**Hand-over after the visit: coding robot for children**

The customer is a toy brand that sells only through its own web shop. It wants a floor robot that teaches coding without a screen, for children from four up. The child lays a route in arrow blocks on a panel, docks the robot's lift-off helmet there, puts it back on the robot and presses the chest. The robot drives the route with light and sound. Another supplier makes the panel and will work to our docking interface.

- Volume: 20,000 a year. Factory cost: 18 euros, with tooling spread over three years.
- The map has 150 mm squares. The robot turns on the spot within a 120 mm circle, crosses a square in 2 seconds or less, and still stands in its square after ten moves.
- Map cards leave edges 1 mm high, which it must cross.
- At most 145 mm tall, for the gift box, and 400 g with cells.
- 6 V from AA cells, as in the panel. A cell put in backwards must do no harm.
- The helmet comes off with 12 N or less, but stays on when a child picks the robot up by it.
- Children will lean on it with about 40 N and shove it along with the motors off. Stripped gears are the return that the brand fears most.
- Hair and crumbs must stay out of the gears.
- It travels by parcel: after a 0.8 m drop in its box, nothing may be loose or missing.
- The brand's light blue and white must not scratch off.
- EN 71 and EN 62115 apply.

Processes and suppliers are open.

The designer's answer:

**What the brief comes down to**

- Crossing a square in 2 s means 75 mm/s or more.
- At 400 g, each wheel carries 2 N. To lift a 40 mm wheel over a 1 mm edge takes 2 N x 6.2 mm = 12 mN·m.
- A child leaning on the middle with 40 N puts 20 N on each wheel. With a grip of 0.8, the floor turns it with 20 x 0.8 x 20 mm = 0.32 N·m, and with twice that if the child leans over one wheel. This, not driving, is the gears' worst case.

**1. Two driven wheels on one line through the middle**

Car steering needs a turning circle, which a 150 mm square doesn't have. Two wheels on a 70.6 mm track turn the robot about its own centre. The rounded-square body then sweeps 102 mm.

**2. Cells two above two, between the gears**

6 V means four AA cells, each up to 14.5 x 50.5 mm.

- In one layer they are 58 mm wide. The tyres stand 66 mm apart, so 4 mm a side would be left for gears.
- Upright, they make the bay at least 21 mm taller, and the robot passes 145 mm.
- Two above two, the bay is about 33 mm wide outside. That leaves some 16.6 mm a side for a gear unit 15.4 mm thick.

The two motors lie crosswise above the bay, 1.2 mm apart, with the main board over them. The helmet's top comes to 130 mm.

**3. One drive unit, used twice**

The right unit is the left one turned half round, so one set of tools makes both. This serves the cost aim.

- A brushed 130 motor runs at 6,600 rpm. Four spur stages (3 x 3 x 3.33 x 4 = 120:1) give 55 rpm, or 115 mm/s.
- The drive is rated at 30 mN·m against the 12 needed.
- A worm would be shorter, but it locks: every gentle push would then fight it. Spur gears let the wheel turn the motor.
- An acetal case, closed but for the axle's bore and a notch for the sensor's wires, is meant to keep hair out and grease in.

**4. A slip clutch against shoving**

0.32 N·m on the last gear's 10 mm pitch radius is 32 N. On a tooth 3.5 mm wide of module 0.5 that is 32 / (3.5 x 0.5 x 0.3) = 61 MPa, about all that acetal bears. So the output gear is loose on a hub, and a 16 N spring holds it on twelve 45° ridges at a mean radius of 5.9 mm. They ride over from 16 N x 5.9 mm x tan 53° = 0.13 N·m, and at about 0.18 with more friction. That is 34 MPa at most in the teeth, and still above the motor's 0.1 N·m peak.

**5. Counting the way**

Timed runs would shorten as the cells fade. A 15-tooth disc on the third gear, read by a two-channel sensor, gives 15 x 4 x 4 = 240 counts a wheel turn, or 0.52 mm each. The tyre is moulded onto the wheel, so the mould sets the rolling diameter: 1% there would be 1.5 mm a square. A difference between the two tyres counts far more: 0.06 mm in diameter bends ten straight squares aside by 0.0015 x 1500² / (2 x 70.6) = 24 mm.

**6. Crossing card edges**

With rigid supports in front and behind, a 1 mm card under the front one would hang the wheels 0.5 mm in the air. So only the front support is rigid: a 6 mm steel ball, 35.5 mm ahead of the axle. Behind, at 36 mm, a sprung glide presses with 0.45 N and can rise 1.8 mm. The ball's collar has a 5.6 mm lip, so the ball can't drop out.

**7. The helmet carries a memory chip**

A radio link would need a supply in the helmet, pairing, and more money. A small board with a serial memory and four gold pads needs none of that. Four sprung pins in the head reach the pads.

The pins push the helmet up with 4 x 0.5 = 2 N. Picked up by the helmet, the rest of the robot adds 0.31 kg x 9.81 = 3 N. The catch must hold 5 N and release below 12. Two tongues in the helmet's socket click into grooves in the head, with 42° ramps, for about 8 N.

The head's rear corners are rounder (6.2 mm) than its front ones (2.5 mm), so the helmet fits one way only. The panel's seat must copy the head, its grooves and its four pins; that interface has still to be drawn up for the supplier.

**8. Cells that can't go in wrongly**

Each plus contact lies 0.6 mm behind a shoulder. A pip reaches it; a flat minus end doesn't. The door has two captive M2.5 screws in brass inserts, so it opens only with a tool. A resettable fuse sits directly on the plus terminal.

**9. A chest button that works wherever it is pressed**

The 16.6 mm cap moves 1.5 mm onto a push switch. Four posts stop it against the boards before the switch bottoms. Ledges on the upper two ride on the button board and limit how far the cap can tip.

**10. Colour in the plastic**

Paint scratches, so each colour is a piece of its own: blue skirt, helmet, button and arm discs; white shell, head and arms.

**How each family is made**

At 20,000 a year, moulding repays its tools and gives colour, bosses and clips in one shot.

- *Skins, head, arms, arm discs, button, door, wheels:* moulded ABS, 2 mm walls on the body and 2.3 mm on the helmet, with draft. The shell needs slides for the button, arms and sound holes.
- *Gears, cases, clutch hubs, caps, glide, encoder discs:* moulded acetal, which runs on steel without bushes.
- *Eye lens:* clear PC. *Tyres:* TPE over the wheels.
- *Battery contacts:* stamped 0.4 mm steel, nickel plated, with barbs that hold in moulded slots.
- *Axles:* headed wire. *Clutch and glide springs:* coiled wire.
- *Boards:* FR4.
- *Bought:* motors, ball, pins, speaker, switches, sensors, connectors, fuse, cell springs, screws. Of the 33 thread-forming screws, 29 are the same 2.3 x 8.

**Order of assembly**

1. Build each drive: pins, motor, pinion, sensor, gears, then the axle with its clutch. Grease it, screw the lid on and press the wheel on.
2. Fit inserts, contacts, fuse, ball, glide, caps and switch in the skirt.
3. Screw in the drives and the main board, glue the speaker in its forks, and plug in the leads.
4. Build the upper body: head with lens and eye board, arms, discs, button and its board.
5. Hold it 50 mm above its place, push in its two plugs, lower it, and drive four screws from below.
6. Glue in the pull ribbon's end, push the cells up against the ribbon, fold its tail under them and fit the door. Close the helmet round its board and seat it.

For service, the same four screws open the body. Once the main board above them is unplugged and off, each drive comes out whole after two screws.

**Leads**

Motor, sensor, speaker and supply leads end in plugs on the main board. The leads to the head and button lie in loops under the deck, held by pegs, with slack for lifting the shell.

**Check against the brief**

| Target | Verdict |
|---|---|
| 120 mm turning circle | Met: 102 mm |
| 145 mm tall | Met: 130 mm |
| 400 g | Met by estimate: 350 g with cells; to be weighed |
| Square in 2 s | Met with fresh cells: 150 / 115 = 1.3 s at rated speed; slower as they fade, so the voltage that still gives 75 mm/s has to be worked out |
| In its square after ten moves | Not shown: 0.06 mm between the tyres uses up the 24 mm of margin each side, so each robot's wheels must be calibrated, then tested |
| 1 mm edges | To be tested. The glide must rise 1.0 mm and can rise 1.8. With the wheels on the card and the glide still on the floor, it would have to reach down 1.0 mm and reaches 0.7, so the robot may rock: the ledge under the glide's flange must go over 0.3 mm lower |
| 6 V, AA, reversed cell | Met: four in series; a reversed cell makes no contact |
| Helmet 12 N, stays on when lifted | About 8 N against 5 N; to be tested |
| 40 N and shoving | Clutch slips before the teeth fail, by calculation; posts and screws to be tested |
| Hair and crumbs | To be tested; the cases are closed but for the axle's bore and the wires' notch |
| Parcel drop | To be tested. The ball is held by its lip, but the catch holds the 37 g helmet only up to 17 times its weight, as the pins push too ((8 - 2) N / 0.36 N), so the box must keep it down |
| Colours | Met: moulded through |
| Light and sound | Eye LEDs and speaker are drawn; the controller's program isn't part of this design and has to be written |
| EN 71, EN 62115 | To be tested |
| 18 euros at 20,000 a year | Not costed: parts, work and tools over 60,000 robots must be priced before release. Served by the repeated drive unit, one cap for both supports, brushed motors, and a memory chip rather than radio |

Still open:

- The helmet's contacts press without wiping, so dirt on the pads can block them: pins that wipe must be found.
- The encoder sits before the clutch and can't see the wheel slip; what that costs in ten moves needs a sum.
- Nothing senses a table's edge: the brand must say whether it needs a sensor.
- The ball's collar clears the floor by only 1.4 mm, so thick carpet is out; if the brand can't agree to that, the ball must grow.

design.py (build123d, millimetres) builds the pieces and their assembly, and ends with product, the parts list, where each made piece names the folder of its shop programs. Part 1 of 3:

FILE: design.py
"""Coding robot for children: two driven wheels, a chest button, and a lift-off helmet that carries the program.

The helmet is written on the set's block panel, which has a seat like the robot's head. That panel is a unit of its own, with its own cells, and is no part of the robot.
x points forward, y to the robot's left, z up. The shells are built about the robot's own axis.
"""

import functools
import math

from build123d import *


# Moulding
WALL = 2
THIN = 1.4
DRAFT = 0.6
SHUT_DRAFT = 3
SEAM_GAP = 0.15
LIP_HEIGHT = 1.8
LIP_PLAY = 0.1
LEAD_IN = 0.3

# Thread-forming screws and their bosses
SCREW_D = 2.3
SCREW_LENGTH = 8
FLANGE_SCREW_LENGTH = 6
PILOT_D = 1.8
PILOT_DEEP = 7.5
CLEAR_D = 2.7
BOSS_D = 4.6
WELL_D = 5.2
WELL_WALL = 1.3
WELL_FLOOR = 1.5

# Body. Rows: height, half length, half width, fullness (2 is an ellipse)
FLOOR_Z = 3.5
FLOOR_TOP = FLOOR_Z + 1.8
DECK_Z = 86.5
DECK_THICK = 2.5
SKIRT_ROWS = ((FLOOR_Z, 41, 41, 2.9), (14, 44.6, 44.2, 2.9), (25, 46, 45.3, 2.85), (36, 46.6, 45.7, 2.85))
SHELL_ROWS = ((22, 46.2, 45.7, 2.85), (30, 45.7, 45.5, 2.83), (38, 45, 45.25, 2.8), (45, 44.25, 45, 2.76), (52, 43.3, 44.65, 2.7), (58, 42.1, 44.05, 2.63),
              (64, 40.3, 42.9, 2.55), (70, 37.7, 40.7, 2.48), (76, 34.3, 37.3, 2.4), (81, 31.2, 33.6, 2.33), (DECK_Z, 27.6, 28.8, 2.25))
LAP_ROWS = ((22, 45.05, 44.6, 2.85), (36, 44.75, 44.35, 2.84))
SKIRT_EDGE_R = 2.5
SEAM_Z = 25.2
STEP_Z = 31.4
STEP_TOP_X = 20.3
STEP_FOOT_X = 25.5
STEP_R = 4
BODY_SCREWS = [(x, y) for x in (30, -30) for y in (30, -30)]
BODY_SEAT_Z = 46
WELL_FLARE = 1.5  # each well's flared mouth nicks the skirt's lower edge
RIM_KEY = 8
GATE_RELIEF = 0.7  # room for what is left of a gate
SHOULDER_TILT = 24

# Helmet
HELMET_WALL = 2.3
HELMET_TOP = 130
HELMET_SEAM_Z = 102.2
HELMET_X = -2
HELMET_LONG = 37.2
HELMET_WIDE = 35.3
HELMET_CHIN = 21.3
HELMET_FULL = (2.3, 2.15, 2.5)  # in plan, over the seam, under it
NAPE_RISE = 9
NAPE_X = -8
NAPE_RAMP = 14
WINDOW_HALF = 23.4
WINDOW_TOP = 111
WINDOW_SILL = 89.8
WINDOW_R = 0.8
ARCH_R = 0.6
BROW_ARC = ((29.2, -9), (30.1, 0), (29.2, 9))
BROW_WIDE = 2.6
BROW_RISE = 0.2
PORCH = ((17.4, 14), (26.5, 26))
PORCH_WALL = 1.6
HELMET_SCREWS = ((16, 25.3, 100), (16, -25.3, 100), (-24, 0, 108))
FACE_ARCH = ((12, 103), (11.1, 106.4), (8.9, 108.2), (5.2, 108.9), (2.2, 108.2), (0, 107.1))

# The helmet's socket and detents
SOCKET_PLAY = 0.25
HOOD_GAP = 11.6
TONGUE_WIDE = 9
TONGUE_ROOT = 90
TONGUE_STOP = 0.9
DETENT_Z = 103
DETENT_DEPTH = 0.6
DETENT_RAMP = 42  # the helmet comes off at about 8 N

# Head
HEAD_FRONT = 17
HEAD_BACK = -16
HEAD_HALF = 13.8
HEAD_TOP = 112.5
HEAD_R = 2.5
HEAD_BACK_R = 6.2
HEAD_WALL = 1.8
HEAD_SCREWS = [(-9.3, y) for y in (7.2, -7.2)]
HEAD_SEAT_Z = 99
EYE_Y = 6.3
EYE_Z = 100.8
EYE_SIZE = (3.3, 3.7)

# Arms. Rows: height, middle along x, base along y, half width, rise
ARM_ROWS = ((38.2, -8.7, 43.9, 0.9, 0.6), (38.8, -8.6, 43.9, 2.9, 2.2), (40.2, -8.5, 43.9, 4.5, 3.6), (42.5, -8.2, 43.8, 5.8, 4.8), (46, -7.7, 43.7, 7.2, 5.7),
            (51, -6.9, 43.3, 8.9, 6.4), (56, -6.3, 42.8, 10.1, 6.9), (61, -5.9, 42, 10.8, 7.2), (66, -5.9, 40.7, 10.7, 6.9), (70, -6.1, 39.1, 9.5, 6.2),
            (73, -6.4, 37.6, 7.7, 5.3), (75.2, -6.6, 36.3, 5.1, 3.8), (76.3, -6.7, 35.7, 2.7, 2.1), (76.7, -6.7, 35.5, 0.9, 0.7))
ARM_WALL = 2.3
HAND_LINE = ((-20, 46), (-14, 49.3), (-10.5, 50.5), (-7.5, 50.2), (-5.5, 48.3), (-4.1, 45), (-3.2, 42), (-1.5, 39.5))
HAND_STEP = 0.6
ARM_PEGS = ((-6.2, 55), (-7.6, 46))
PEG_D = 2.6
DISC_AT = (-6.2, 47.8, 65.6)
DISC_D = 10.5
DISC_HEAD = 1.9
DISC_SEAT = 8
ARM_SCREW_SEAT = (8.4, 8)  # diameter of the flat under the screw's washer head, and length of its run-out
STEM_HOLE = 5.5
DISC_KEY = (1.2, 4.2, 4.4)  # thickness, reach, depth under the disc's face

# Chest button
BUTTON_AT = (39, 0, 67)
BUTTON_D = 16.6
BUTTON_PROUD = 2.2

# Behind the button
BUTTON_SEAT = 3.6
BUTTON_TRAVEL = 1.5
BUTTON_STEM_X = 29
BUTTON_BOARD_Z = 71.5
BUTTON_BOARD_X = (17.5, 27.5)
BUTTON_SCREWS = [(22, y) for y in (12.5, -12.5)]
BUTTON_POST_D = 2.4
BUTTON_GUIDE_Y = 6
BUTTON_GUIDE_X = 25
BUTTON_LEDGE = (2.2, 1, 0.2)  # width, thickness, play over the button board
BUTTON_STOP_Y = 7.1
PLUNGER_Z = 68
PLUNGER_TRAVEL = 2.5
PLUNGER_PRELOAD = 0.4

# Speaker
SPEAKER_D = 28
SPEAKER_RIM = 2.5
SPEAKER_X = -38.2
SPEAKER_FORK = (12, 54)  # y, top
SPEAKER_Z = 45
SPEAKER_TAGS = ((-2.5, 9), (2.5, 9))
SOUND_HOLE_D = 1.8
SOUND_PITCH = 4.4

# Battery bay for four AA cells (IEC LR6: 14.5 across at most, 49.2 to 50.5 long, the pip 5.5 across at most and 1 high at least)
# Both cells of a side point the same way, so each goes in minus end first, against its spring, and its plus end swings in after it
CELL_D = 14.3
CELL_LENGTH = 50.3
CELL_Y = 7.3
DOOR_THICK = 1.5
DOOR_TOP = FLOOR_Z + DOOR_THICK
CELL_Z = (DOOR_TOP + CELL_Y, DOOR_TOP + 3 * CELL_Y)
BAY_LONG = 28
BAY_WIDE = 14.7
BAY_ROOF = 34.3
DOOR_X = (-31.8, 28.7)
DOOR_WIDE = 16
DOOR_SLIDE = 1.8
DOOR_TABS = (12, -12)
DOOR_TAB_WIDE = 5
DOOR_SCREWS = ((33, 14), (33, -14))
DOOR_BEAM_X = 26
DOOR_BEAM_TOP = 6.4
DOOR_CUP_D = 7.8
DOOR_CUP_TOP = 7.1
WASHER_POCKET = 2.65
WASHER_POCKET_TOP = DOOR_CUP_TOP + 2.6  # a screw that is free of its insert still stands well through its washer
INSERT_D = 3.5  # the hole that the insert is sold for; its knurl, 4 across, melts into the wall and is left off
INSERT_LONG = 4
INSERT_Z = WASHER_POCKET_TOP + 1.3  # the insert is set from inside, so that the screw draws it onto this floor
MARK_DEEP = 0.3
RIBBON = (10, 0.1)
RIBBON_END = 10

# Contact plates, as seen from the cells: the plus side lies toward -X, the spring side toward +X, Y is the height
PLATE_T = 0.4
PLATE_HALF = 4.8
UPPER_EDGES = (-11.8, 13.2)
LOWER_EDGES = (-12.6, 14)
CROSS_BAR = (17.6, 20.6)
PLATE_GAP = 1.5  # from the bay's middle to a plate that serves one side
SLOT_PLAY = 0.05
BARB = 0.3
BARB_BITE = 0.15
PLUS_DOME = (3, 1)  # diameter of the top, height
SPRING_SEAT = (5.4, 0.5)
PLUS_RECESS = 0.6  # the dome lies so far behind the shoulder beside it: only a pip reaches it, and a reversed cell makes no contact
SHOULDER_Y = 10.6
LIP_Y = 12
POCKET_DEEP = 2  # the minus terminal stands back in a pocket, and its tab rises behind the bay's wall
POCKET_HALF = 5.7
TERMINAL_TAB = 3.2
TERMINAL_HOLE = 1.1
TERMINAL_TOP = 40.5
CELL_SPRING = (0.55, 7.6, 4.5)  # wire, foot, tip; 10 long when free, 1.4 N/mm: 6 to 8.5 N on any cell, 3.5 to 5.5 N in the pocket
FUSE_SIZE = (7.4, 10, 3)
FUSE_PITCH = 5.1

# Front support
BALL_X = 35.5
BALL_D = 6
BALL_PLAY = 0.25
BALL_LIP = (5.6, 1.6)  # bore and height of the lip, on which the ball drops by 0.3 when the robot is lifted
COLLAR_D = 9
COLLAR_Z = 1.4  # low enough for its lip to hold the ball in
CAP_SEAT = 9
CAP_RIM = 0.6
CAP_SCREW_Y = 6.5
CAP_THICK = 2.4

# Rear support: a glide whose spring (0.45 N) keeps the front ball down, and gives way at a card's edge so that the wheels keep their load
GLIDE_X = -36
GLIDE_D = 5
GLIDE_DOME = 1
GLIDE_FLANGE = (6.2, 8.5, 9.5)  # diameter, foot, top
GLIDE_FLAT = 2.6
GLIDE_FLOOR = 1.4
GLIDE_TRAVEL = (-0.7, 1.8)
GLIDE_COLLAR_Z = 2.5
GLIDE_SPRING = (0.2, 2.8, 10, 15.2)  # wire, outside, active coils, free length

# Power switch
SWITCH_AT = (-27, -21)
SWITCH_SIZE = (11, 5.5, 6)
SWITCH_TRAVEL = 3
SWITCH_SCREWS = [(SWITCH_AT[0] + x, SWITCH_AT[1]) for x in (8, -8)]

# Wheels
WHEEL_D = 40
AXLE_Z = WHEEL_D / 2
TRACK = 70.6
TYRE_WIDE = 4.5
TREAD_R = 0.6

# Rim and hub
RIM_D = 36
RIM_SINK = 0.2
BEAD = 0.5
HUB_D = 5.4

# Drive, in its own frame: Z runs outward along the axle from the case's inboard face
CASE_Y = 16.7
CASE_HALF = 15
CASE_FOOT = -10.9
CASE_HEAD = 38.2
CASE_DEEP = 14
CASE_SCREWS = ((13.7, 1), (-13.7, 32))
CASE_DOWELS = ((-13.7, 1), (13.7, 32))
DOWEL_D = 2
DOWEL_LONG = 7  # the dowels enter before the gear pins do
EAR_X = 19.5
EAR_Z = 10.6
EAR_THICK = 2.2
EAR_CUP = 1.5  # each ear is located by a cup over its post
ROOF_PEG_D = 4  # a peg on the bay's roof holds the case by a loop, level with its centre of mass
ROOF_PEG_Y = 14
MODULE = 0.5
SHIFT = 0.3
TOOTH_THINNING = 0.05
STAGES = ((10, 30, 0), (10, 30, 63), (9, 30, 131), (10, 40, 90))  # pinion, wheel, bearing of the pinion from the wheel
GEAR_LEVELS = ((2.1, 4.1, 7.1), (4.8, 6.8, 9.8), (7.5, 9.4, 13.6))  # foot of the wheel, its top, top of the pinion
CENTRE_CLOSING = (0.05, 0.05, 0.05, 0)  # the tooth forces part the gears again by their play on the pins
OUTPUT_LEVELS = (5.1, 10.1, 13.6)  # foot of the clutch hub, foot and top of the gear
PINION_LEVELS = (2.2, 4.7)
PINION_HUB_D = 3.8
END_PLAY = 0.15
STOP_PLAY = 0.4
PIN_D = 1.5
PIN_LENGTH = 14
PIN_FEET = (-0.55, -0.55, 0.85)
PIN_BOSS_D = 3.4
RUNNING_PLAY = 0.15
GEAR_PLAY = 0.1
PRESS = 0.025
AXLE_D = 2.5
AXLE_FOOT = 1.1
AXLE_LENGTH = 20.4
AXLE_COLLAR = (4, 0.8)
WHEEL_HUB_FOOT = 16.8
ENCODER_FOOT = 3.4
ENCODER_THICK = 0.9
ENCODER_HUB = 3.3
ENCODER_KEY = 1
ENCODER_SOCKET = 1.1
ENCODER_TEETH = 15  # the sensor's two beams lie a quarter of a pitch apart
ENCODER_TOOTH = 1.5
ENCODER_R = 7.6
SENSOR_X = 10
SENSOR_Z = 4.2
SENSOR_WIRE_Z = 12.5
MOTOR_LONG = 25
MOTOR_NOSE_D = 6
MOTOR_SHAFT_D = 2
MOTOR_SHAFT_END = 9.5
MOTOR_FLAT = 0.7
MOTOR_SCREW_Y = 6.15
MOTOR_SCREW_SEAT = 1
MOTOR_TAGS = ((-3.5, 6.5), (3.5, 6.5))

# Slip clutch. The output gear is loose on a hub, and a spring of 16 N presses it onto the hub's ridges.
# They ride over at 0.13 to 0.18 N m: above the motor's 0.1 N m, and at half of what the teeth bear when a child pushes the robot
CLUTCH_WEB = 1.6
CLUTCH_GAP = 0.1
CLUTCH_LIFT = 0.4
CLUTCH_RIDGES = 12
CLUTCH_RADII = (4.8, 7)
CLUTCH_LAND = 0.3
CLUTCH_SLEEVE_D = 4.5
CLUTCH_SPRING = (0.7, 6.2, 3, 8.3)  # wire, outside, active coils, free length
CLUTCH_WASHER = (2.7, 6, 0.5)  # ISO 7089 M2.5

# Boards
BOARD_T = 1.2
MAIN_T = 1.6
MAIN_Z = 62.5
MAIN_HALF = 26
MAIN_SCREWS = ((21.5, 8), (21.5, -8), (-21.5, 6), (-21.5, -6))
SOCKETS = {"battery": (-21.5, 14.5, 90, 2, 2.5), "speaker": (-22, -13, 90, 2, 1.5), "left motor": (-19, -22, 0, 2, 2), "right motor": (19, 22, 180, 2, 2),
           "left encoder": (-11, 22, 180, 4, 2), "right encoder": (15, -22, 0, 4, 2), "button": (6, 22, 180, 2, 2), "head": (-3, -22, 0, 7, 2)}  # x, y, turn, ways, pitch
PLUG_TOP = {1.5: 5.6, 2: 8, 2.5: 9.8}  # JST ZH, PH and XH, by their pitch
SOCKET_HOLE = {1.5: 0.73, 2: 0.75, 2.5: 1}
SENSOR_T = 1
SENSOR_HALF = 6.5
WIRE_PITCH = 2
WIRE_HOLE = 0.8
EYE_BOARD_X = 5
EYE_WIRE_Z = 92
WIRE_DROP = 4
CLIP_D = 2.2
CLIP_GAP = 1.1
POGO_PITCH = 2.54
POGO_YS = [(k - 1.5) * POGO_PITCH for k in range(4)]
POGO_BODY = (2.5, 108.3, 113.3)  # thickness, foot, top
POGO_TAIL_Z = 106.8
POGO_HOLE = 0.9
POGO_TRAVEL = 1.5
POGO_PRELOAD = 1
PAD_X = EYE_BOARD_X - POGO_BODY[0] / 2
MEMORY_Z = 115
MEMORY_XS = (-8, 4)
GUARD_TOP = MEMORY_Z - POGO_TRAVEL + POGO_PRELOAD
MEMORY_SCREW_Y = 19.5


def tan(degrees):
    return math.tan(math.radians(degrees))


def toward(degrees, length=1):
    return length * math.cos(math.radians(degrees)), length * math.sin(math.radians(degrees))


def gear_centres():
    """Motor, three compound gears and axle, in the drive's frame."""
    centres = [(0, 0)]
    for (pinion, wheel, bearing), closing in zip(STAGES[::-1], CENTRE_CLOSING[::-1]):
        dx, dy = toward(bearing, MODULE * (pinion + wheel) / 2 - closing)
        centres.insert(0, (centres[0][0] + dx, centres[0][1] + dy))
    return centres


def gear_turns():
    """The angle of each shaft at which its teeth stand in the next one's gaps."""
    turns = [0]
    for pinion, wheel, bearing in STAGES:
        turns.append(bearing + 180 / wheel - (turns[-1] - bearing - 180) * pinion / wheel)
    return turns


CENTRES = gear_centres()
TURNS = gear_turns()
MOTOR_AT = CENTRES[0]
SENSOR_Y = CENTRES[3][1]
DRIVE_SCREWS = [(x, y) for x in (EAR_X, -EAR_X) for y in (CASE_Y + EAR_Z, -CASE_Y - EAR_Z)]
BALL_SEAT = BALL_D / 2 + CAP_SEAT
GLIDE_SEAT = GLIDE_FLANGE[2] + GLIDE_TRAVEL[1] + CAP_SEAT - BALL_D / 2 + CAP_RIM
SUPPORTS = ((BALL_X, BALL_SEAT), (GLIDE_X, GLIDE_SEAT))  # place, seat of the cap
BALL_SCREWS, GLIDE_SCREWS = ([(x, -CAP_SCREW_Y), (x, CAP_SCREW_Y)] for x, _ in SUPPORTS)
LOWER_YS, UPPER_YS = ((z - PLATE_HALF, z + PLATE_HALF) for z in CELL_Z)
SHOULDER_HIGH = PLATE_T + PLUS_DOME[1] + PLUS_RECESS
DISC_PLANES = [Plane((DISC_AT[0], side * DISC_AT[1], DISC_AT[2]), x_dir=(-side, 0, 0), z_dir=(0, *toward(90 - side * (90 - SHOULDER_TILT)))) for side in (1, -1)]
HALF_TURN = Rot(0, 0, 180)
CHEST_NORMAL = Vector(toward(SHOULDER_TILT)[0], 0, toward(SHOULDER_TILT)[1])


class Post(BasePartObject):
    """A round boss or core pin from the level root to the level tip, d across at the tip, with draft."""

    def __init__(self, d, root, tip, draft=DRAFT, mode=Mode.ADD):
        long, foot = abs(tip - root), Plane((0, 0, root), z_dir=(0, 0, tip - root))
        solid = Solid.make_cone(d / 2 + long * tan(draft), d / 2, long, foot) if draft else Solid.make_cylinder(d / 2, long, foot)
        super().__init__(solid, mode=mode)


class Pad(BasePartObject):
    """A rib, block or pocket from the level root to the level tip, over xs and ys at the tip, with draft and corner radius r."""

    def __init__(self, xs, ys, root, tip, r=0, draft=DRAFT, mode=Mode.ADD):
        def outline(z, grow):
            wire = Wire.make_rect(abs(xs[1] - xs[0]) + 2 * grow, abs(ys[1] - ys[0]) + 2 * grow, Plane((sum(xs) / 2, sum(ys) / 2, z)))
            return wire.fillet_2d(r + grow, wire.vertices()) if r else wire

        super().__init__(Solid.make_loft([outline(root, abs(tip - root) * tan(draft)), outline(tip, 0)], ruled=True), mode=mode)


class LeadIn(BasePartObject):
    """The chamfer at the mouth of a bore of diameter d, which lies at the level mouth and runs up (1) or down (-1) from there."""

    def __init__(self, d, mouth, way, mode=Mode.SUBTRACT):
        super().__init__(Solid.make_cone(d / 2 + LEAD_IN, d / 2 - 0.1, LEAD_IN + 0.1, Plane((0, 0, mouth), z_dir=(0, 0, way))), mode=mode)


class Pilot(BasePartObject):
    """A post with a chamfered tip."""

    def __init__(self, d, root, tip, mode=Mode.ADD):
        long = abs(tip - root)
        post = Solid.make_cone(d / 2 + long * tan(DRAFT), d / 2, long, Plane((0, 0, root), z_dir=(0, 0, tip - root)))
        super().__init__(post.chamfer(LEAD_IN, None, post.edges().sort_by(Axis.Z, reverse=tip > root)[:1]), mode=mode)


def both(half, about=0):
    return about - half, about + half


# Skins

def ring(z, x, y, long, wide, full, lift=lambda x: 0, count=24):
    """A closed outline about (x, y) at height z, between an ellipse and a rectangle."""
    points = []
    for k in range(count):
        c, s = toward(150 + 360 * k / count)
        reach = (abs(c) ** full + abs(s) ** full) ** (-1 / full)
        points.append((x + long * reach * c, y + wide * reach * s, z + lift(x + long * reach * c)))
    return Wire([Edge.make_spline(points, periodic=True, parameters=list(range(count + 1)))])


def row_skin(rows, inset, foot=0, head=0):
    """The body through rows, inset by a wall; foot and head move its two ends inward."""
    rings = []
    for k, (z, long, wide, full) in enumerate(rows):
        below, above = rows[max(k - 1, 0)], rows[min(k + 1, len(rows) - 1)]
        slopes = [(above[i] - below[i]) / (above[0] - below[0]) for i in (1, 2)]
        dz = foot * (k == 0) - head * (k == len(rows) - 1)
        long, wide = (size + slope * dz - inset * math.hypot(1, slope) for size, slope in zip((long, wide), slopes))
        rings.append(ring(z + dz, 0, 0, long, wide, full))
    return Solid.make_loft(rings)


@functools.cache
def shell_skin(inset=0):
    return row_skin(SHELL_ROWS, inset, foot=-inset / 2, head=inset)


@functools.cache
def skirt_skin(inset=0):
    skin = row_skin(SKIRT_ROWS, inset, foot=inset * (FLOOR_TOP - FLOOR_Z) / WALL, head=-inset / 2)
    return skin if inset else skin.fillet(SKIRT_EDGE_R, skin.faces().sort_by(Axis.Z)[0].edges())


def under_seam(lift=0):
    """All that lies under the stepped seam between skirt and shell."""
    half = [(STEP_TOP_X, STEP_Z + lift), (STEP_FOOT_X, SEAM_Z + lift), (90, SEAM_Z + lift), (90, -40)]
    with BuildPart() as part:
        with BuildSketch(Plane.XZ) as side:
            Polygon(*[(-x, z) for x, z in half], *half[::-1], align=None)
            fillet(side.vertices().filter_by_position(Axis.X, -40, 40), STEP_R)
        extrude(amount=90, both=True)
    return part.part


def nape_lift(x):
    t = min(max((NAPE_X + 30 - x) / 60, 0), 1)
    return NAPE_RISE * t * t * (3 - 2 * t)


@functools.cache
def helmet_skin(inset=0):
    """An egg with a flat foot, whose widest line rises toward the nape."""
    plan, over, under = HELMET_FULL
    crown, chin, deep = HELMET_TOP - HELMET_SEAM_Z - inset, HELMET_CHIN - inset, HELMET_SEAM_Z - DECK_Z - inset
    rings = []
    for level in [-1, -0.93, -0.82, -0.66, -0.46, -0.24] + [toward(angle)[1] for angle in (0, 9, 18, 27, 36, 45, 54, 63, 72, 81, 88.5)]:
        share = 1 - abs(level)
        size = (1 - level ** over) ** (1 / over) if level >= 0 else (1 - (-level * deep / chin) ** under) ** (1 / under)
        z, x = (HELMET_SEAM_Z + level * crown, HELMET_X) if level >= 0 else (HELMET_SEAM_Z + level * deep, HELMET_X * share * (2 - share))
        rings.append(ring(z, x, 0, (HELMET_LONG - inset) * size, (HELMET_WIDE - inset) * size, plan - 0.25 * max(level, 0) ** 2, lambda x: nape_lift(x) * share * (share > 0.01)))
    return Solid.make_loft(rings)


def helmet_lap(inset):
    """The face on which the base's lip meets the crown."""
    return Solid.make_loft([ring(z, HELMET_X, 0, HELMET_LONG - inset - lean, HELMET_WIDE - inset - lean, 2.3) for z, lean in ((100, -0.05), (115, 0.15))])


def under_helmet_seam(lift=0):
    low, high = HELMET_SEAM_Z + lift, HELMET_SEAM_Z + NAPE_RISE + lift
    front, back = NAPE_X + NAPE_RAMP, NAPE_X - NAPE_RAMP
    with BuildPart() as part:
        with BuildSketch(Plane.XZ):
            with BuildLine():
                Bezier((front, low), (NAPE_X + NAPE_RAMP / 3, low), (NAPE_X - NAPE_RAMP / 3, high), (back, high))
                Polyline((back, high), (-80, high), (-80, 40), (80, 40), (80, low), (front, low))
            make_face()
        extrude(amount=80, both=True)
    return part.part


def window(grow=0):
    """The visor opening: square-shouldered above the seam, rounder below it."""
    points = []
    for k in range(24):
        c, s = toward(97.5 + 15 * k)
        full, high = (3, WINDOW_TOP - HELMET_SEAM_Z) if s > 0 else (2.4, HELMET_SEAM_Z - WINDOW_SILL)
        reach = (abs(c) ** full + abs(s) ** full) ** (-1 / full)
        points.append(((WINDOW_HALF + grow) * reach * c, HELMET_SEAM_Z + (high + grow) * reach * s))
    with BuildPart() as part:
        with BuildSketch(Plane.YZ.offset(HEAD_FRONT + 3)):
            with BuildLine():
                Spline(*points, periodic=True)
            make_face()
        extrude(amount=60)
    return part.part


@functools.cache
def helmet_form():
    """The helmet's outside, with the window's edge rounded."""
    form = helmet_skin() - window()
    return form.fillet(WINDOW_R, [edge for edge in form.edges() if edge.bounding_box().min.X > HEAD_FRONT + 3.5])


def head_block(grow=0, top=HEAD_TOP, foot=DECK_Z):
    """The head's tapered form, grown or shrunk on all sides. Its back is rounder than its face, so the helmet goes on one way only."""
    def outline(z):
        lean, wider = (z - DECK_Z) * tan(SHUT_DRAFT) - grow, (top - z) * tan(SHUT_DRAFT)
        plan = Wire.make_rect(HEAD_FRONT - HEAD_BACK - 2 * lean, 2 * (HEAD_HALF - lean), Plane(((HEAD_FRONT + HEAD_BACK) / 2, 0, z)))
        plan = plan.fillet_2d(HEAD_BACK_R - lean, plan.vertices().group_by(Axis.X)[0])
        return plan.fillet_2d(max(HEAD_R - lean, 0.4 + wider), plan.vertices().group_by(Axis.X)[-1])

    return Solid.make_loft([outline(foot), outline(top)], ruled=True)


def head_side(z):
    return HEAD_HALF - (z - DECK_Z) * tan(SHUT_DRAFT)


def face_plane(depth=0):
    """The plane of the face, or one behind it, with its origin between the eyes."""
    ahead, up = toward(SHUT_DRAFT)
    return Plane((HEAD_FRONT - (EYE_Z - DECK_Z) * tan(SHUT_DRAFT) - depth, 0, EYE_Z), x_dir=(0, 1, 0), z_dir=(ahead, 0, up))


def chest_plane(ahead=0):
    """A plane parallel to the chest at the button, moved along the button's travel."""
    return Plane(Vector(BUTTON_AT) + Vector(ahead, 0, 0), x_dir=(0, 1, 0), z_dir=CHEST_NORMAL)


@functools.cache
def arm_skin(inset=0):
    """The left arm's teardrop, half sunk in the shell."""
    low, high = ARM_ROWS[0][0], ARM_ROWS[-1][0]
    rings = []
    for z, x, y, half, rise in ARM_ROWS:
        drop = inset * 1.2 * (low + high - 2 * z) / (high - low)
        rings.append(ring(z + drop, x, y - 0.3 * drop * (drop < 0), half * (1 - inset / 9), rise * (1 - inset / 6.5), 1.9, count=12))
    return Solid.make_loft(rings)


# Helmet

def porch_walls(root, tip, start):
    """The two walls that lead from the window's sides to the face."""
    (x0, y0), (x1, y1) = PORCH
    with BuildPart() as part:
        with Locations(Pos(x0, y0) * Rot(0, 0, math.degrees(math.atan2(y1 - y0, x1 - x0)))):
            Pad((start, math.hypot(x1 - x0, y1 - y0)), (0, PORCH_WALL), root, tip)
        mirror(about=Plane.XZ)
    return part.part


def face_opening(grow=0):
    """The heart-topped arch in the socket's front wall."""
    arch = [(y + grow * y / FACE_ARCH[0][0], z + grow) for y, z in FACE_ARCH]
    foot = (arch[0][0] + (arch[0][1] - DECK_Z + 1) * tan(2), DECK_Z - 1)
    with BuildPart() as part:
        with BuildSketch(Plane.YZ.offset(HEAD_FRONT - 5)):
            with BuildLine():
                Spline(*arch, tangents=((-tan(2), 1), (-1, -0.3)))
                Polyline((0, foot[1]), foot, arch[0])
                mirror(about=Plane.YZ)
            make_face()
        extrude(amount=9)
    return part.part & head_block(SOCKET_PLAY + THIN, HEAD_TOP + 1, DECK_Z - 1)


def hood_gap(foot):
    """The cut across the socket that frees the detent tongues and lets the contacts through."""
    half = HOOD_GAP / 2 + (foot - TONGUE_ROOT) * tan(SHUT_DRAFT)
    return Pad(both(half), both(HEAD_HALF + 3), MEMORY_Z + 1, foot, draft=SHUT_DRAFT, mode=Mode.PRIVATE)


@functools.cache
def helmet_wells():
    """The screw wells in the base's underside; the front two break through its chin."""
    with BuildPart() as part:
        for x, y, seat in HELMET_SCREWS:
            with Locations((x, y)):
                Post(WELL_D, DECK_Z - 1, seat - WELL_FLOOR)
                Post(CLEAR_D, seat - WELL_FLOOR, seat + 0.2, draft=0)
    return part.part


def socket_room():
    """The room for the head, open to the window through the arch."""
    return head_block(SOCKET_PLAY, HEAD_TOP + SOCKET_PLAY, DECK_Z - 1) + face_opening()


@functools.cache
def make_helmet_base():
    tip = DETENT_Z + 1.6
    root, under, top = (head_side(z) + SOCKET_PLAY for z in (TONGUE_ROOT - 0.5, DETENT_Z - 0.9, tip))
    crest = head_side(DETENT_Z) - DETENT_DEPTH
    with BuildPart() as tongues:
        with BuildSketch(Plane.YZ):
            Polygon((root, TONGUE_ROOT - 0.5), (root + THIN, TONGUE_ROOT - 0.5), (top + THIN, tip), (top, tip), (top, DETENT_Z + 0.2 + (top - crest) / tan(DETENT_RAMP)),
                    (crest, DETENT_Z + 0.2), (crest, DETENT_Z - 0.1), (under, DETENT_Z - 0.9), align=None)
            mirror(about=Plane.YZ)
        extrude(amount=TONGUE_WIDE, both=True)
        Pad(both(TONGUE_WIDE / 2 - 0.2), both(HEAD_HALF + 3), DECK_Z, tip + 1, mode=Mode.INTERSECT)
    with BuildPart() as inside:
        add(head_block(SOCKET_PLAY + THIN, HEAD_TOP + SOCKET_PLAY + THIN, DECK_Z + 1))
        add(hood_gap(TONGUE_ROOT), mode=Mode.SUBTRACT)
        add(porch_walls(DECK_Z + 1, HELMET_SEAM_Z, -1))
        for x, y, seat in HELMET_SCREWS:
            with Locations((x, y)):
                Post(WELL_D + 2 * WELL_WALL, DECK_Z + 1, seat)
        add(helmet_skin(0.7), mode=Mode.INTERSECT)
    with BuildPart() as part:
        add(helmet_form() & under_helmet_seam())
        add((helmet_lap(HELMET_WALL / 2 + LIP_PLAY) & under_helmet_seam(LIP_HEIGHT - 0.4)) - under_helmet_seam(-0.5))
        add([helmet_skin(HELMET_WALL), window()], mode=Mode.SUBTRACT)
        add(inside.part)
        add([socket_room(), helmet_wells()], mode=Mode.SUBTRACT)
        add(tongues.part)
        # The arch's front edge is rounded
        front, around = face_plane(-SOCKET_PLAY - THIN), part.edges().filter_by(GeomType.BSPLINE).filter_by_position(Axis.Z, WINDOW_SILL + 2, WINDOW_TOP)
        fillet([edge for edge in around if abs(front.to_local_coords(edge.center()).Z) < 0.5 and abs(edge.center().Y) < HEAD_HALF - 1 and edge.length > 2], ARCH_R)
    return part.part


@functools.cache
def make_helmet_crown():
    with BuildPart() as brow:
        with BuildSketch(Plane.XY.offset(WINDOW_TOP + 1)):
            SlotArc(Edge.make_three_point_arc(*BROW_ARC), BROW_WIDE)
        extrude(amount=12)
        add(helmet_skin(-BROW_RISE), mode=Mode.INTERSECT)
    with BuildPart() as inside:
        add(porch_walls(HELMET_TOP, HELMET_SEAM_Z + SEAM_GAP, 1.2))
        add(under_helmet_seam(LIP_HEIGHT + 0.1) - helmet_lap(HELMET_WALL + 0.25), mode=Mode.SUBTRACT)
        # Bosses for the base's screws and the memory board
        for x, y, seat in (*HELMET_SCREWS, *[(PAD_X, y, MEMORY_Z + BOARD_T) for y in both(MEMORY_SCREW_Y)]):
            with Locations((x, y)):
                Post(BOSS_D, HELMET_TOP, seat)
                Post(PILOT_D - 0.15, seat, seat + (7.4 if seat > MEMORY_Z else 17), mode=Mode.SUBTRACT)
        # Ribs that back the detent tongues and key the memory board
        for side in (1, -1):
            back = head_side(DETENT_Z) + SOCKET_PLAY + THIN + TONGUE_STOP
            Pad(both(0.5, PAD_X - MEMORY_XS[1] - 1), (side * back, side * (back + 11)), HELMET_TOP, DETENT_Z + 0.2)
        add(helmet_skin(0.7), mode=Mode.INTERSECT)
    with BuildPart() as part:
        add([helmet_form(), brow.part])
        add(under_helmet_seam(SEAM_GAP), mode=Mode.SUBTRACT)
        add(helmet_lap(HELMET_WALL / 2) & under_helmet_seam(LIP_HEIGHT - 0.1), mode=Mode.SUBTRACT)
        add([helmet_skin(HELMET_WALL), window()], mode=Mode.SUBTRACT)
        add(inside.part)
    return part.part


# Head

@functools.cache
def make_head():
    roof = HEAD_TOP - HEAD_WALL
    with BuildPart() as part:
        add(head_block())
        fillet(part.faces().sort_by(Axis.Z)[-1].edges(), 1)
        add(head_block(-HEAD_WALL, roof, DECK_Z - 1), mode=Mode.SUBTRACT)
        with BuildSketch(Plane.YZ.offset(HEAD_FRONT - 4)):
            with Locations(*[(y, EYE_Z) for y in both(EYE_Y)]):
                Ellipse(*EYE_SIZE)
        extrude(amount=6, mode=Mode.SUBTRACT)
        # Guides for the eye board, bosses, the collar that locates and guards the connector, and detent grooves
        with BuildPart() as guides:
            for xs in ((EYE_BOARD_X - 1.35, EYE_BOARD_X - 0.25), (EYE_BOARD_X + BOARD_T + 0.25, EYE_BOARD_X + BOARD_T + 1.35)):
                Pad(xs, (head_side(roof) - HEAD_WALL - 1, HEAD_HALF), roof + 0.5, HEAD_SEAT_Z)
            mirror(about=Plane.XZ)
            add(head_block(-1), mode=Mode.INTERSECT)
        with Locations(*HEAD_SCREWS):
            Post(BOSS_D, roof + 0.5, HEAD_SEAT_Z)
            Post(PILOT_D - 0.25, HEAD_SEAT_Z, roof - 0.5, mode=Mode.SUBTRACT)
        thick, wide = POGO_BODY[0] / 2 + LIP_PLAY, 2 * POGO_PITCH + LIP_PLAY
        with Locations((PAD_X, 0)):
            Pad(both(thick + 1.2), both(wide + 1.2), HEAD_TOP, GUARD_TOP, r=0.8)
            Pad(both(thick), both(wide), GUARD_TOP + 1, roof - 0.1, draft=0, mode=Mode.SUBTRACT)
            Pad(both(thick), both(wide), roof, roof + 0.8, draft=30, mode=Mode.SUBTRACT)
        side = head_side(DETENT_Z) - DETENT_DEPTH
        with BuildSketch(Plane.YZ):
            Polygon((side - 0.05, DETENT_Z - 0.25), (side + 1.45, DETENT_Z - 1.75), (side + 1.45, DETENT_Z + 0.2 + 1.5 / tan(DETENT_RAMP)), (side - 0.05, DETENT_Z + 0.2), align=None)
            mirror(about=Plane.YZ)
        extrude(amount=TONGUE_WIDE / 2 + 0.6, both=True, mode=Mode.SUBTRACT)
    return part.part


@functools.cache
def make_eye_lens():
    with BuildPart() as part:
        with BuildSketch(face_plane(HEAD_WALL)):
            RectangleRounded(2 * (EYE_Y + EYE_SIZE[0]) + 1.4, 2 * EYE_SIZE[1] + 2, 3)
        extrude(amount=1.2, dir=(-1, 0, 0))
        with BuildSketch(face_plane(HEAD_WALL)):
            with Locations(*[(y, 0) for y in both(EYE_Y)]):
                Ellipse(EYE_SIZE[0] - 0.15, EYE_SIZE[1] - 0.15)
        extrude(amount=HEAD_WALL, dir=(1, 0, 0))
    return part.part


# Body

def stem_crossing(depth):
    """Where the arm disc's stem lies, seen from the side, at a depth under the disc's face."""
    point = DISC_PLANES[0].offset(-depth).origin
    return point.X, point.Z


@functools.cache
def deck_openings():
    """Screw wells and the harness hole in the shell's top."""
    with BuildPart() as part:
        with Locations(*HEAD_SCREWS):
            Post(WELL_D, DECK_Z - DECK_THICK - 1, HEAD_SEAT_Z - WELL_FLOOR)
            Post(CLEAR_D, HEAD_SEAT_Z - WELL_FLOOR, HEAD_SEAT_Z + 0.2, draft=0)
        Pad(both(2.7, EYE_BOARD_X - WIRE_DROP), both(8.2), DECK_Z - DECK_THICK - 1, DECK_Z + 0.2, r=1.5, draft=0)
    return part.part


def button_hole():
    with BuildPart() as part:
        with BuildSketch(chest_plane(-BUTTON_SEAT - 0.2)):
            Circle(BUTTON_D / 2 + 0.2)
        extrude(amount=8, dir=(1, 0, 0))
    return part.part


def arm_holes(side):
    with BuildPart() as part:
        with BuildSketch(Plane.XZ.offset(-side * 35)):
            with Locations(*ARM_PEGS):
                Circle(PEG_D / 2 + 0.08)
            with Locations(stem_crossing(DISC_SEAT - 1.3)):
                Circle(STEM_HOLE / 2)
        extrude(amount=-side * 15)
    return part.part


def sound_holes():
    with BuildPart() as part:
        with BuildSketch(Plane.YZ.offset(SPEAKER_X)):
            with Locations((0, SPEAKER_Z)):
                Circle(SOUND_HOLE_D / 2)
                for circle in (1, 2):
                    with PolarLocations(circle * SOUND_PITCH, 6 * circle):
                        Circle(SOUND_HOLE_D / 2)
        extrude(amount=-10)
    return part.part


@functools.cache
def shell_room():
    """The shell's inside, with a thicker deck and flat seats for the button's flange and the arm screws."""
    with BuildPart() as part:
        add(shell_skin(WALL))
        for seat in (Plane.XY.offset(DECK_Z - DECK_THICK), chest_plane(-BUTTON_SEAT), *[plane.offset(-DISC_SEAT) for plane in DISC_PLANES]):
            split(bisect_by=seat, keep=Keep.BOTTOM)
        # The lower edge of each arm screw's seat is sunk into the wall, and runs out downward with the core
        d, run_out = ARM_SCREW_SEAT
        for side, plane in zip((1, -1), DISC_PLANES):
            with BuildSketch(plane.offset(-DISC_SEAT)):
                Circle(d / 2)
            extrude(amount=run_out, dir=(0, side * tan(DRAFT), -1))
    return part.part


def rim_key(play=0):
    """Behind, the shell's wall stays whole and fills a gap in the skirt's lip: the shell goes on one way only."""
    return Pad((-60, -40), both(RIM_KEY / 2 + play), SEAM_Z + 5, SEAM_Z, draft=0, mode=Mode.PRIVATE)


def clip(root, tip):
    """Two pegs between which leads that run along Y are pressed."""
    with BuildPart() as part:
        with Locations(*[(x, 0) for x in both((CLIP_D + CLIP_GAP) / 2)]):
            Pilot(CLIP_D, root, tip)
    return part.part


@functools.cache
def make_shell():
    deck = DECK_Z - WALL
    # Screw bosses, cored right up to the wall and slit toward it, so that only two thin cheeks meet the skin
    with BuildPart() as inside:
        for x, y in BODY_SCREWS:
            with Locations(Pos(x, y) * Rot(0, 0, math.degrees(math.atan2(y, x)))):
                Post(BOSS_D - 0.3, deck, BODY_SEAT_Z)
                Pad((0, 8), both(1.6), deck, BODY_SEAT_Z)
                Post(PILOT_D - 0.4, BODY_SEAT_Z, BODY_SEAT_Z + 21, mode=Mode.SUBTRACT)
                Pad((0, 9), both(0.37), BODY_SEAT_Z, BODY_SEAT_Z + 21, mode=Mode.SUBTRACT)
        with Locations(*DECK_CLIPS):
            add(clip(deck, WIRE_TOP - 1))
        with Locations(*BUTTON_SCREWS):
            Post(BOSS_D, DECK_Z, BUTTON_BOARD_Z + BOARD_T)
            Post(PILOT_D - 0.2, BUTTON_BOARD_Z + BOARD_T, deck - 1, mode=Mode.SUBTRACT)
        add(shell_skin(WALL / 2), mode=Mode.INTERSECT)
    # Wells and a rib that carry the head, and two slotted blocks for the eye board's foot
    with BuildPart() as neck:
        with Locations(*HEAD_SCREWS):
            Post(WELL_D + 2 * WELL_WALL, DECK_Z - 0.5, HEAD_SEAT_Z)
        Pad((HEAD_FRONT - HEAD_WALL - 1.5, HEAD_FRONT - HEAD_WALL - 0.25), both(9), DECK_Z - 0.5, DECK_Z + 2)
        with Locations(*[(EYE_BOARD_X + BOARD_T / 2, y) for y in both(10)]):
            Pad(both(BOARD_T / 2 + 1.5), both(0.8), DECK_Z - 0.5, DECK_Z + 2.5)
            Pad(both(BOARD_T / 2 + 0.07), both(2), DECK_Z + 2.5, DECK_Z, mode=Mode.SUBTRACT)
            Pad(both(BOARD_T / 2), both(2), DECK_Z + 2.5, DECK_Z + 1.3, draft=30, mode=Mode.SUBTRACT)
    with BuildPart() as part:
        add(shell_skin())
        add(under_seam(SEAM_GAP), mode=Mode.SUBTRACT)
        add((row_skin(LAP_ROWS, -LIP_PLAY) & under_seam(LIP_HEIGHT + 0.4)) - rim_key(), mode=Mode.SUBTRACT)
        add(shell_room(), mode=Mode.SUBTRACT)
        add([inside.part, neck.part])
        add([deck_openings(), button_hole(), arm_holes(1), arm_holes(-1), sound_holes()], mode=Mode.SUBTRACT)
    return part.part


@functools.cache
def make_left_arm():
    with BuildPart() as hand:
        with BuildSketch(Plane.XZ.offset(-40)):
            with BuildLine():
                Spline(*HAND_LINE)
                Polyline(HAND_LINE[-1], (HAND_LINE[-1][0], 30), (HAND_LINE[0][0], 30), HAND_LINE[0])
            make_face()
        extrude(amount=-15)
        add(arm_skin(HAND_STEP), mode=Mode.SUBTRACT)
    with BuildPart() as pocket:
        add(arm_skin(ARM_WALL))
        with BuildSketch(Plane.XZ.offset(-30)):
            with Locations(stem_crossing(DISC_HEAD + 1.6)):
                Circle(DISC_D / 2 + 0.9)
        extrude(amount=-25, mode=Mode.SUBTRACT)
    with BuildPart() as part:
        add(arm_skin())
        add(hand.part, mode=Mode.SUBTRACT)
        add(pocket.part, mode=Mode.SUBTRACT)
        add(shell_skin(-0.03), mode=Mode.SUBTRACT)
        with Locations(DISC_PLANES[0]):
            Post(DISC_D - 1.4, 1, -DISC_HEAD, draft=SHOULDER_TILT + 2, mode=Mode.SUBTRACT)
        with BuildSketch(Plane.XZ.offset(-35)):
            with Locations(stem_crossing(DISC_HEAD + 1.6)):
                Circle(STEM_HOLE / 2 + 0.3)
                Rectangle(DISC_KEY[0] + 0.2, DISC_KEY[1] + 0.5, align=(Align.CENTER, Align.MIN))  # the keyway
        extrude(amount=-15, mode=Mode.SUBTRACT)
        # Locating pegs
        with Locations(Plane.XZ):
            with Locations(*ARM_PEGS):
                Post(PEG_D - 0.1, -48.4, -42.8)
    return part.part


@functools.cache
def make_right_arm():
    with BuildPart() as part:
        mirror(make_left_arm(), about=Plane.XZ)
    return part.part


@functools.cache
def make_arm_disc():
    edge, foot = DISC_D / 2, -DISC_SEAT + STOP_PLAY
    with BuildPart() as part:
        with BuildSketch(Plane.XZ):
            with BuildLine():
                TangentArc((0, 0), (edge, -0.55), tangent=(1, 0))
                Polyline((edge, -0.55), (edge - 0.15, -0.8), (edge - 0.72, -DISC_HEAD), (BOSS_D / 2, -DISC_HEAD), (BOSS_D / 2 - 0.07, foot),
                         (PILOT_D / 2, foot), (PILOT_D / 2 - 0.07, -1.4), (0, -1.4), (0, 0))
            make_face()
        revolve(axis=Axis.Z)
        # A key that stops the disc from turning with its screw
        thick, reach, deep = DISC_KEY
        Pad(both(thick / 2), (BOSS_D / 2 - 0.5, reach), -DISC_HEAD, -deep)
    return part.part


@functools.cache
def make_button():
    r, back, shoulder = BUTTON_D / 2, -BUTTON_SEAT - 1.3, BUTTON_PROUD - 1.6

    def post_root(z):
        return BUTTON_AT[0] + back + 0.65 - (z - BUTTON_AT[2]) * tan(SHOULDER_TILT)

    with BuildPart() as part:
        for ahead, shrink in ((-BUTTON_SEAT, 0), (shoulder, 0.06)):
            with BuildSketch(chest_plane(ahead)):
                Circle(r - shrink)
        loft()
        for angle in (0, 22.5, 45, 67.5, 85):
            inward, up = toward(angle)
            with BuildSketch(chest_plane(shoulder + 1.6 * up)):
                Circle(r - 0.06 - 2.4 * (1 - inward))
        loft()
        with Locations(chest_plane(BUTTON_PROUD).offset(30 - 0.55)):
            Sphere(30, rotation=(90, 0, 0), mode=Mode.SUBTRACT)
        # Flange, hollow and stem, and four stop posts; the upper two slide in slots of the button board and keep the button straight
        with BuildSketch(chest_plane(back)):
            Circle(r + 1.4)
        extrude(amount=1.3, dir=(1, 0, 0))
        for ahead, shrink in ((back - 0.1, 1.5), (BUTTON_PROUD - 2.3, 1.7)):
            with BuildSketch(chest_plane(ahead)):
                Circle(r - shrink)
        loft(mode=Mode.SUBTRACT)
        with Locations(Plane.YZ):
            with Locations((0, PLUNGER_Z)):
                Post(2.8, BUTTON_AT[0], BUTTON_STEM_X)
            for half, z, tip in ((BUTTON_GUIDE_Y, BUTTON_BOARD_Z + BOARD_T / 2, BUTTON_GUIDE_X), (BUTTON_STOP_Y, MAIN_Z + MAIN_T / 2, MAIN_HALF + BUTTON_TRAVEL)):
                with Locations(*[(y, z) for y in both(half)]):
                    Pilot(BUTTON_POST_D, post_root(z), tip)
            # A ledge on each upper post rides on the button board, so that a press on the button's top edge can't tip the posts past their stops
            wide, thick, play = BUTTON_LEDGE
            z = BUTTON_BOARD_Z + BOARD_T + play + thick / 2
            for side in (1, -1):
                Pad((side * (BUTTON_GUIDE_Y - wide), side * BUTTON_GUIDE_Y), both(thick / 2, z), post_root(z), BUTTON_GUIDE_X, r=0.3)
    return part.part


# Chassis

def door_recess(grow=0):
    """The pocket in the floor in which the battery door lies and slides."""
    play, cup = 0.2 + grow, DOOR_CUP_D / 2
    with BuildPart() as part:
        Pad((DOOR_X[0] - play, DOOR_X[1] + DOOR_SLIDE + play), both(DOOR_WIDE + play), FLOOR_Z - 1, DOOR_BEAM_TOP + grow, r=1 + grow)
        Pad((DOOR_X[0] - 3, DOOR_BEAM_X - play), both(DOOR_WIDE + 3), DOOR_BEAM_TOP + grow + 1, DOOR_TOP + grow, mode=Mode.SUBTRACT)
        with Locations(*DOOR_SCREWS):
            Pad((-cup - play, cup + DOOR_SLIDE + play), both(cup + play), FLOOR_Z - 1, DOOR_CUP_TOP + grow, r=cup + grow - 0.2)
    return part.part


def wall_x(z):
    """The bay's rear wall at a height."""
    return -BAY_LONG - (BAY_ROOF - z) * tan(DRAFT)


def plate_slot(edges, top, back=0):
    """The way by which a plate slides up the rear wall, until its top edge stops."""
    return Pad((wall_x(top) - back, wall_x(top) - back + PLATE_T + SLOT_PLAY), edges, FLOOR_Z, top, mode=Mode.PRIVATE)


def bay_ribs(step):
    """The shoulder beside the plus domes and the lip beside the springs, on the rear wall. Their slots are wider up to the height step."""
    low, wall = LOWER_YS[0] - 0.3, wall_x(LOWER_YS[0] - 0.3)
    with BuildPart() as part:
        for ys in ((-BAY_WIDE - 0.6, -SHOULDER_Y), (LIP_Y, BAY_WIDE + 0.6)):
            Pad((wall - 1, wall + SHOULDER_HIGH), ys, BAY_ROOF + 0.3, low)
        with BuildSketch(Plane.XZ):
            Polygon((wall + 1.3, low), (wall + 3.3, low), (wall + 3.3, low + 4), align=None)
        extrude(amount=BAY_WIDE + 2, both=True, mode=Mode.SUBTRACT)
        add([plate_slot(UPPER_EDGES, UPPER_YS[1]), plate_slot(LOWER_EDGES, step)], mode=Mode.SUBTRACT)
    return part.part


def polarity_mark():
    """A cell's outline, sunk in the bay's roof, with a plus toward +X and a minus left standing."""
    with BuildPart() as part:
        with BuildSketch(Plane.XY.offset(BAY_ROOF)):
            RectangleRounded(36, 9, 1)
            RectangleRounded(21, 4, 0.5, align=(Align.MIN, Align.CENTER))
            with Locations((13, 0)):
                Rectangle(5, 1.2, mode=Mode.SUBTRACT)
            with Locations((13, 0), (-13, 0)):
                Rectangle(1.2, 5, mode=Mode.SUBTRACT)
        extrude(amount=MARK_DEEP)
    return part.part

@functools.cache
def underside_openings():
    """All that opens to the floor: battery bay, door recess, screw wells, the cores of tall posts, wheel and switch slots."""
    with BuildPart() as middle_rib:
        Pad((-BAY_LONG - 1, -BAY_LONG + SHOULDER_HIGH - 0.5), (-PLATE_GAP - 1.2, PLATE_GAP - 0.6), BAY_ROOF + 0.3, CROSS_BAR[1])
        add(plate_slot((UPPER_EDGES[0], -PLATE_GAP), UPPER_YS[1]), mode=Mode.SUBTRACT)
    with BuildPart() as part:
        Pad(both(BAY_LONG), both(BAY_WIDE), FLOOR_Z - 1, BAY_ROOF)
        add([bay_ribs(CROSS_BAR[1]), middle_rib.part, HALF_TURN * bay_ribs(LOWER_YS[1])], mode=Mode.SUBTRACT)
        with Locations(Pos(0, CELL_Y), HALF_TURN * Pos(0, CELL_Y)):
            add(polarity_mark())
        # The minus terminal's pocket, and the slits for both terminals' tabs
        back, tab = wall_x(LOWER_YS[1]) - POCKET_DEEP, TERMINAL_TAB / 2 + 0.2
        Pad((back, -BAY_LONG), both(POCKET_HALF - 1.2, CELL_Y), FLOOR_Z, LOWER_YS[1])
        add(plate_slot(both(POCKET_HALF, CELL_Y), LOWER_YS[1], POCKET_DEEP))
        Pad((back, back + PLATE_T + 0.1), both(tab, CELL_Y), LOWER_YS[1], LOWER_YS[1] + THIN + 0.2, draft=0)
        Pad((-BAY_LONG, -BAY_LONG + PLATE_T + 0.2), both(tab, -CELL_Y), BAY_ROOF, BAY_ROOF + THIN + 0.2, draft=0)
        add(door_recess())
        with Locations(*[(0, y) for y in DOOR_TABS]):
            Pad((DOOR_X[0] - 0.2, -BAY_LONG), both(DOOR_TAB_WIDE / 2 + 0.25), DOOR_TOP, FLOOR_TOP + 1.7, draft=0)
        with Locations(*DOOR_SCREWS):
            Pad((-WASHER_POCKET, WASHER_POCKET + DOOR_SLIDE), both(WASHER_POCKET), DOOR_CUP_TOP - 0.1, WASHER_POCKET_TOP, r=2.5)
            Post(CLEAR_D, DOOR_CUP_TOP, INSERT_Z, draft=0)
        with Locations(*BODY_SCREWS):
            Post(WELL_D, FLOOR_Z - 1, BODY_SEAT_Z - WELL_FLOOR)
            Post(WELL_D + 0.7, FLOOR_Z - 1, FLOOR_Z + WELL_FLARE, draft=30)
            Post(CLEAR_D, BODY_SEAT_Z - WELL_FLOOR, BODY_SEAT_Z + 0.2, draft=0)
        for places, foot, top in ((MAIN_SCREWS, BAY_ROOF, MAIN_Z), (DRIVE_SCREWS, FLOOR_Z, AXLE_Z), (GLIDE_SCREWS, FLOOR_Z, GLIDE_SEAT)):
            with Locations(*places):
                Post(2.4, foot - 0.1, top - PILOT_DEEP - WELL_FLOOR)
        with Locations(SWITCH_AT):
            Pad(both(1.9 + SWITCH_TRAVEL / 2), both(1.9), FLOOR_Z - 1, FLOOR_TOP + 0.2, r=0.4, draft=0)
        with Locations(*[(0, y) for y in both(TRACK / 2)]):
            Pad(both(15), both(TYRE_WIDE / 2 + 0.7), FLOOR_Z - 1, FLOOR_TOP + 0.2, r=1.5, draft=0)
    return part.part


@functools.cache
def topside_openings():
    """The sockets of ball and glide, and the notches in which the door's tabs lie on the floor."""
    bore, lip, guide, ledge = BALL_D / 2 + BALL_PLAY, BALL_LIP[0] / 2, (GLIDE_D + BALL_PLAY) / 2, GLIDE_FLANGE[1] + GLIDE_TRAVEL[0]
    sockets = ([(0, COLLAR_Z - 0.2), (lip, COLLAR_Z - 0.2), (lip, BALL_LIP[1]), (bore, BALL_LIP[1] + 0.7)],
               [(0, GLIDE_COLLAR_Z - 0.2), (guide, GLIDE_COLLAR_Z - 0.2), (guide + 0.05, ledge), (bore, ledge)])
    with BuildPart() as part:
        for (x, seat), foot in zip(SUPPORTS, sockets):
            with BuildSketch(Plane.XZ.shift_origin((x, 0, 0))):
                Polygon(*foot, (bore + 0.11, seat + 0.5), (0, seat + 0.5), align=None)
            revolve(axis=Axis((x, 0, 0), (0, 0, 1)))
        with Locations(*[(0, y) for y in DOOR_TABS]):
            Pad((DOOR_X[0] - 2, DOOR_X[0] - 0.2), both(DOOR_TAB_WIDE / 2 + 0.25), FLOOR_TOP + 1.7, FLOOR_TOP, draft=0)
    return part.part


def speaker_forks(root):
    """Two ribbed forks, in which the speaker's rim stands and is glued."""
    (y, top), rim = SPEAKER_FORK, (SPEAKER_X, SPEAKER_X + SPEAKER_RIM)
    with BuildPart() as slot:
        with BuildSketch(Plane.YZ.offset(rim[0] - 1)):
            with Locations((0, SPEAKER_Z)):
                Circle(SPEAKER_D / 2)
                Rectangle(SPEAKER_D, SPEAKER_D, align=(Align.CENTER, Align.MIN))
        extrude(amount=SPEAKER_RIM + 2)
        Pad(rim, both(SPEAKER_D), top + 1, SPEAKER_Z - 11, mode=Mode.INTERSECT)
    with BuildPart() as part:
        Pad((rim[0] - 1.55, rim[1] + 1.3), both(0.55, y), root, top)
        Pad(both(0.55, sum(rim) / 2), (y, y + 3.5), root, SPEAKER_Z - 8)
        mirror(about=Plane.XZ)
        add(slot.part, mode=Mode.SUBTRACT)
        Pad(rim, both(SPEAKER_D / 2), top, top - 1.5, draft=20, mode=Mode.SUBTRACT)
    return part.part


@functools.cache
def make_skirt():
    root = FLOOR_TOP - 0.5
    with BuildPart() as chassis:
        Pad(both(BAY_LONG + THIN), both(BAY_WIDE + THIN), root, BAY_ROOF + THIN, r=THIN)
        Pad((wall_x(LOWER_YS[1]) - POCKET_DEEP - THIN, -BAY_LONG), both(POCKET_HALF + THIN, CELL_Y), root, LOWER_YS[1] + THIN)
        add(door_recess(THIN))
        with Locations(*DOOR_SCREWS):
            reach, top = WASHER_POCKET + 1.2, INSERT_Z + INSERT_LONG
            Pad((-reach, reach + DOOR_SLIDE), both(reach), root, INSERT_Z, r=3.7)
            Post(2 * INSERT_D, root, top)
            Post(INSERT_D - 0.05, top, INSERT_Z, draft=0, mode=Mode.SUBTRACT)
            LeadIn(INSERT_D - 0.05, top, -1)
        for x, seat in SUPPORTS:
            with Locations((x, 0)):
                Post(COLLAR_D, root, seat)
        with Locations((SUPPLY_LANE, 0)):
            add(clip(BAY_ROOF + 1, TERMINAL_TOP + 1.5))
        for side in (1, -1):
            with Locations(SWITCH_AT):
                Pad(both(4), both(0.6, side * (SWITCH_SIZE[1] / 2 + 0.75)), root, FLOOR_TOP + 3)
            with Locations((0, side * ROOF_PEG_Y)):
                Pilot(ROOF_PEG_D, BAY_ROOF + 1, BAY_ROOF + THIN + 3)
                Post(PILOT_D, BAY_ROOF + THIN + 3, BAY_ROOF + THIN, mode=Mode.SUBTRACT)
        add(speaker_forks(root))
        # Webs that tie each drive post to the bay and to a screw tower
        for x, y in DRIVE_SCREWS:
            Pad(both(0.55, x), (math.copysign(BAY_WIDE + 1, y), y), root, FLOOR_TOP + SWITCH_SIZE[2] - 0.5)
            Pad((x, math.copysign(BODY_SCREWS[0][0] - 2.5, x)), both(0.55, y + math.copysign(1, y)), root, AXLE_Z - EAR_CUP - 1)
        with Locations(*BODY_SCREWS):
            Post(WELL_D + 2 * WELL_WALL, root, BODY_SEAT_Z)
        for places, d, foot, top in ((MAIN_SCREWS, BOSS_D + 0.4, BAY_ROOF + 1, MAIN_Z), (DRIVE_SCREWS, BOSS_D, root, AXLE_Z), (GLIDE_SCREWS, BOSS_D + 0.4, root, GLIDE_SEAT)):
            with Locations(*places):
                Pilot(d, foot, top)
                Post(PILOT_D - 0.15, top, top - PILOT_DEEP, mode=Mode.SUBTRACT)
        for places, top in ((SWITCH_SCREWS, FLOOR_TOP + SWITCH_SIZE[2] - 0.03), (BALL_SCREWS, BALL_SEAT)):
            with Locations(*places):
                Post(BOSS_D, root, top)
                Post(PILOT_D - 0.022 * (top - root), top, root, mode=Mode.SUBTRACT)
        add(skirt_skin(WALL / 2).fuse(Pad(both(43), both(35), STEP_Z - 6, MAIN_Z + 1, draft=0, mode=Mode.PRIVATE)), mode=Mode.INTERSECT)
    with BuildPart() as collars:
        for x, d, foot in ((BALL_X, COLLAR_D, COLLAR_Z), (GLIDE_X, GLIDE_D + 2.6, GLIDE_COLLAR_Z)):
            with Locations((x, 0)):
                Post(d, FLOOR_Z + 1.2, foot, draft=3)
        fillet([edge for solid in collars.solids() for edge in solid.faces().sort_by(Axis.Z)[0].edges()], 0.9)
    with BuildPart() as pilots:
        with Locations(*SWITCH_SCREWS, *BALL_SCREWS):
            Post(PILOT_D - 0.3, FLOOR_TOP + 0.1, root - 0.2, draft=0)
    with BuildPart() as part:
        add(skirt_skin() & under_seam())
        add((row_skin(LAP_ROWS, 0) & under_seam(LIP_HEIGHT)) - under_seam(-0.5) - rim_key(0.3))
        add(skirt_skin(WALL), mode=Mode.SUBTRACT)
        add([chassis.part, collars.part])
        add([underside_openings(), topside_openings(), pilots.part], mode=Mode.SUBTRACT)
        # Under the shell's gate the rim is relieved on its inner side
        back = -SKIRT_ROWS[2][1]
        Pad((back + GATE_RELIEF, back + WALL + 1), both(RIM_KEY / 2), SEAM_Z + 0.5, SEAM_Z - GATE_RELIEF, draft=0, mode=Mode.SUBTRACT)
    return part.part
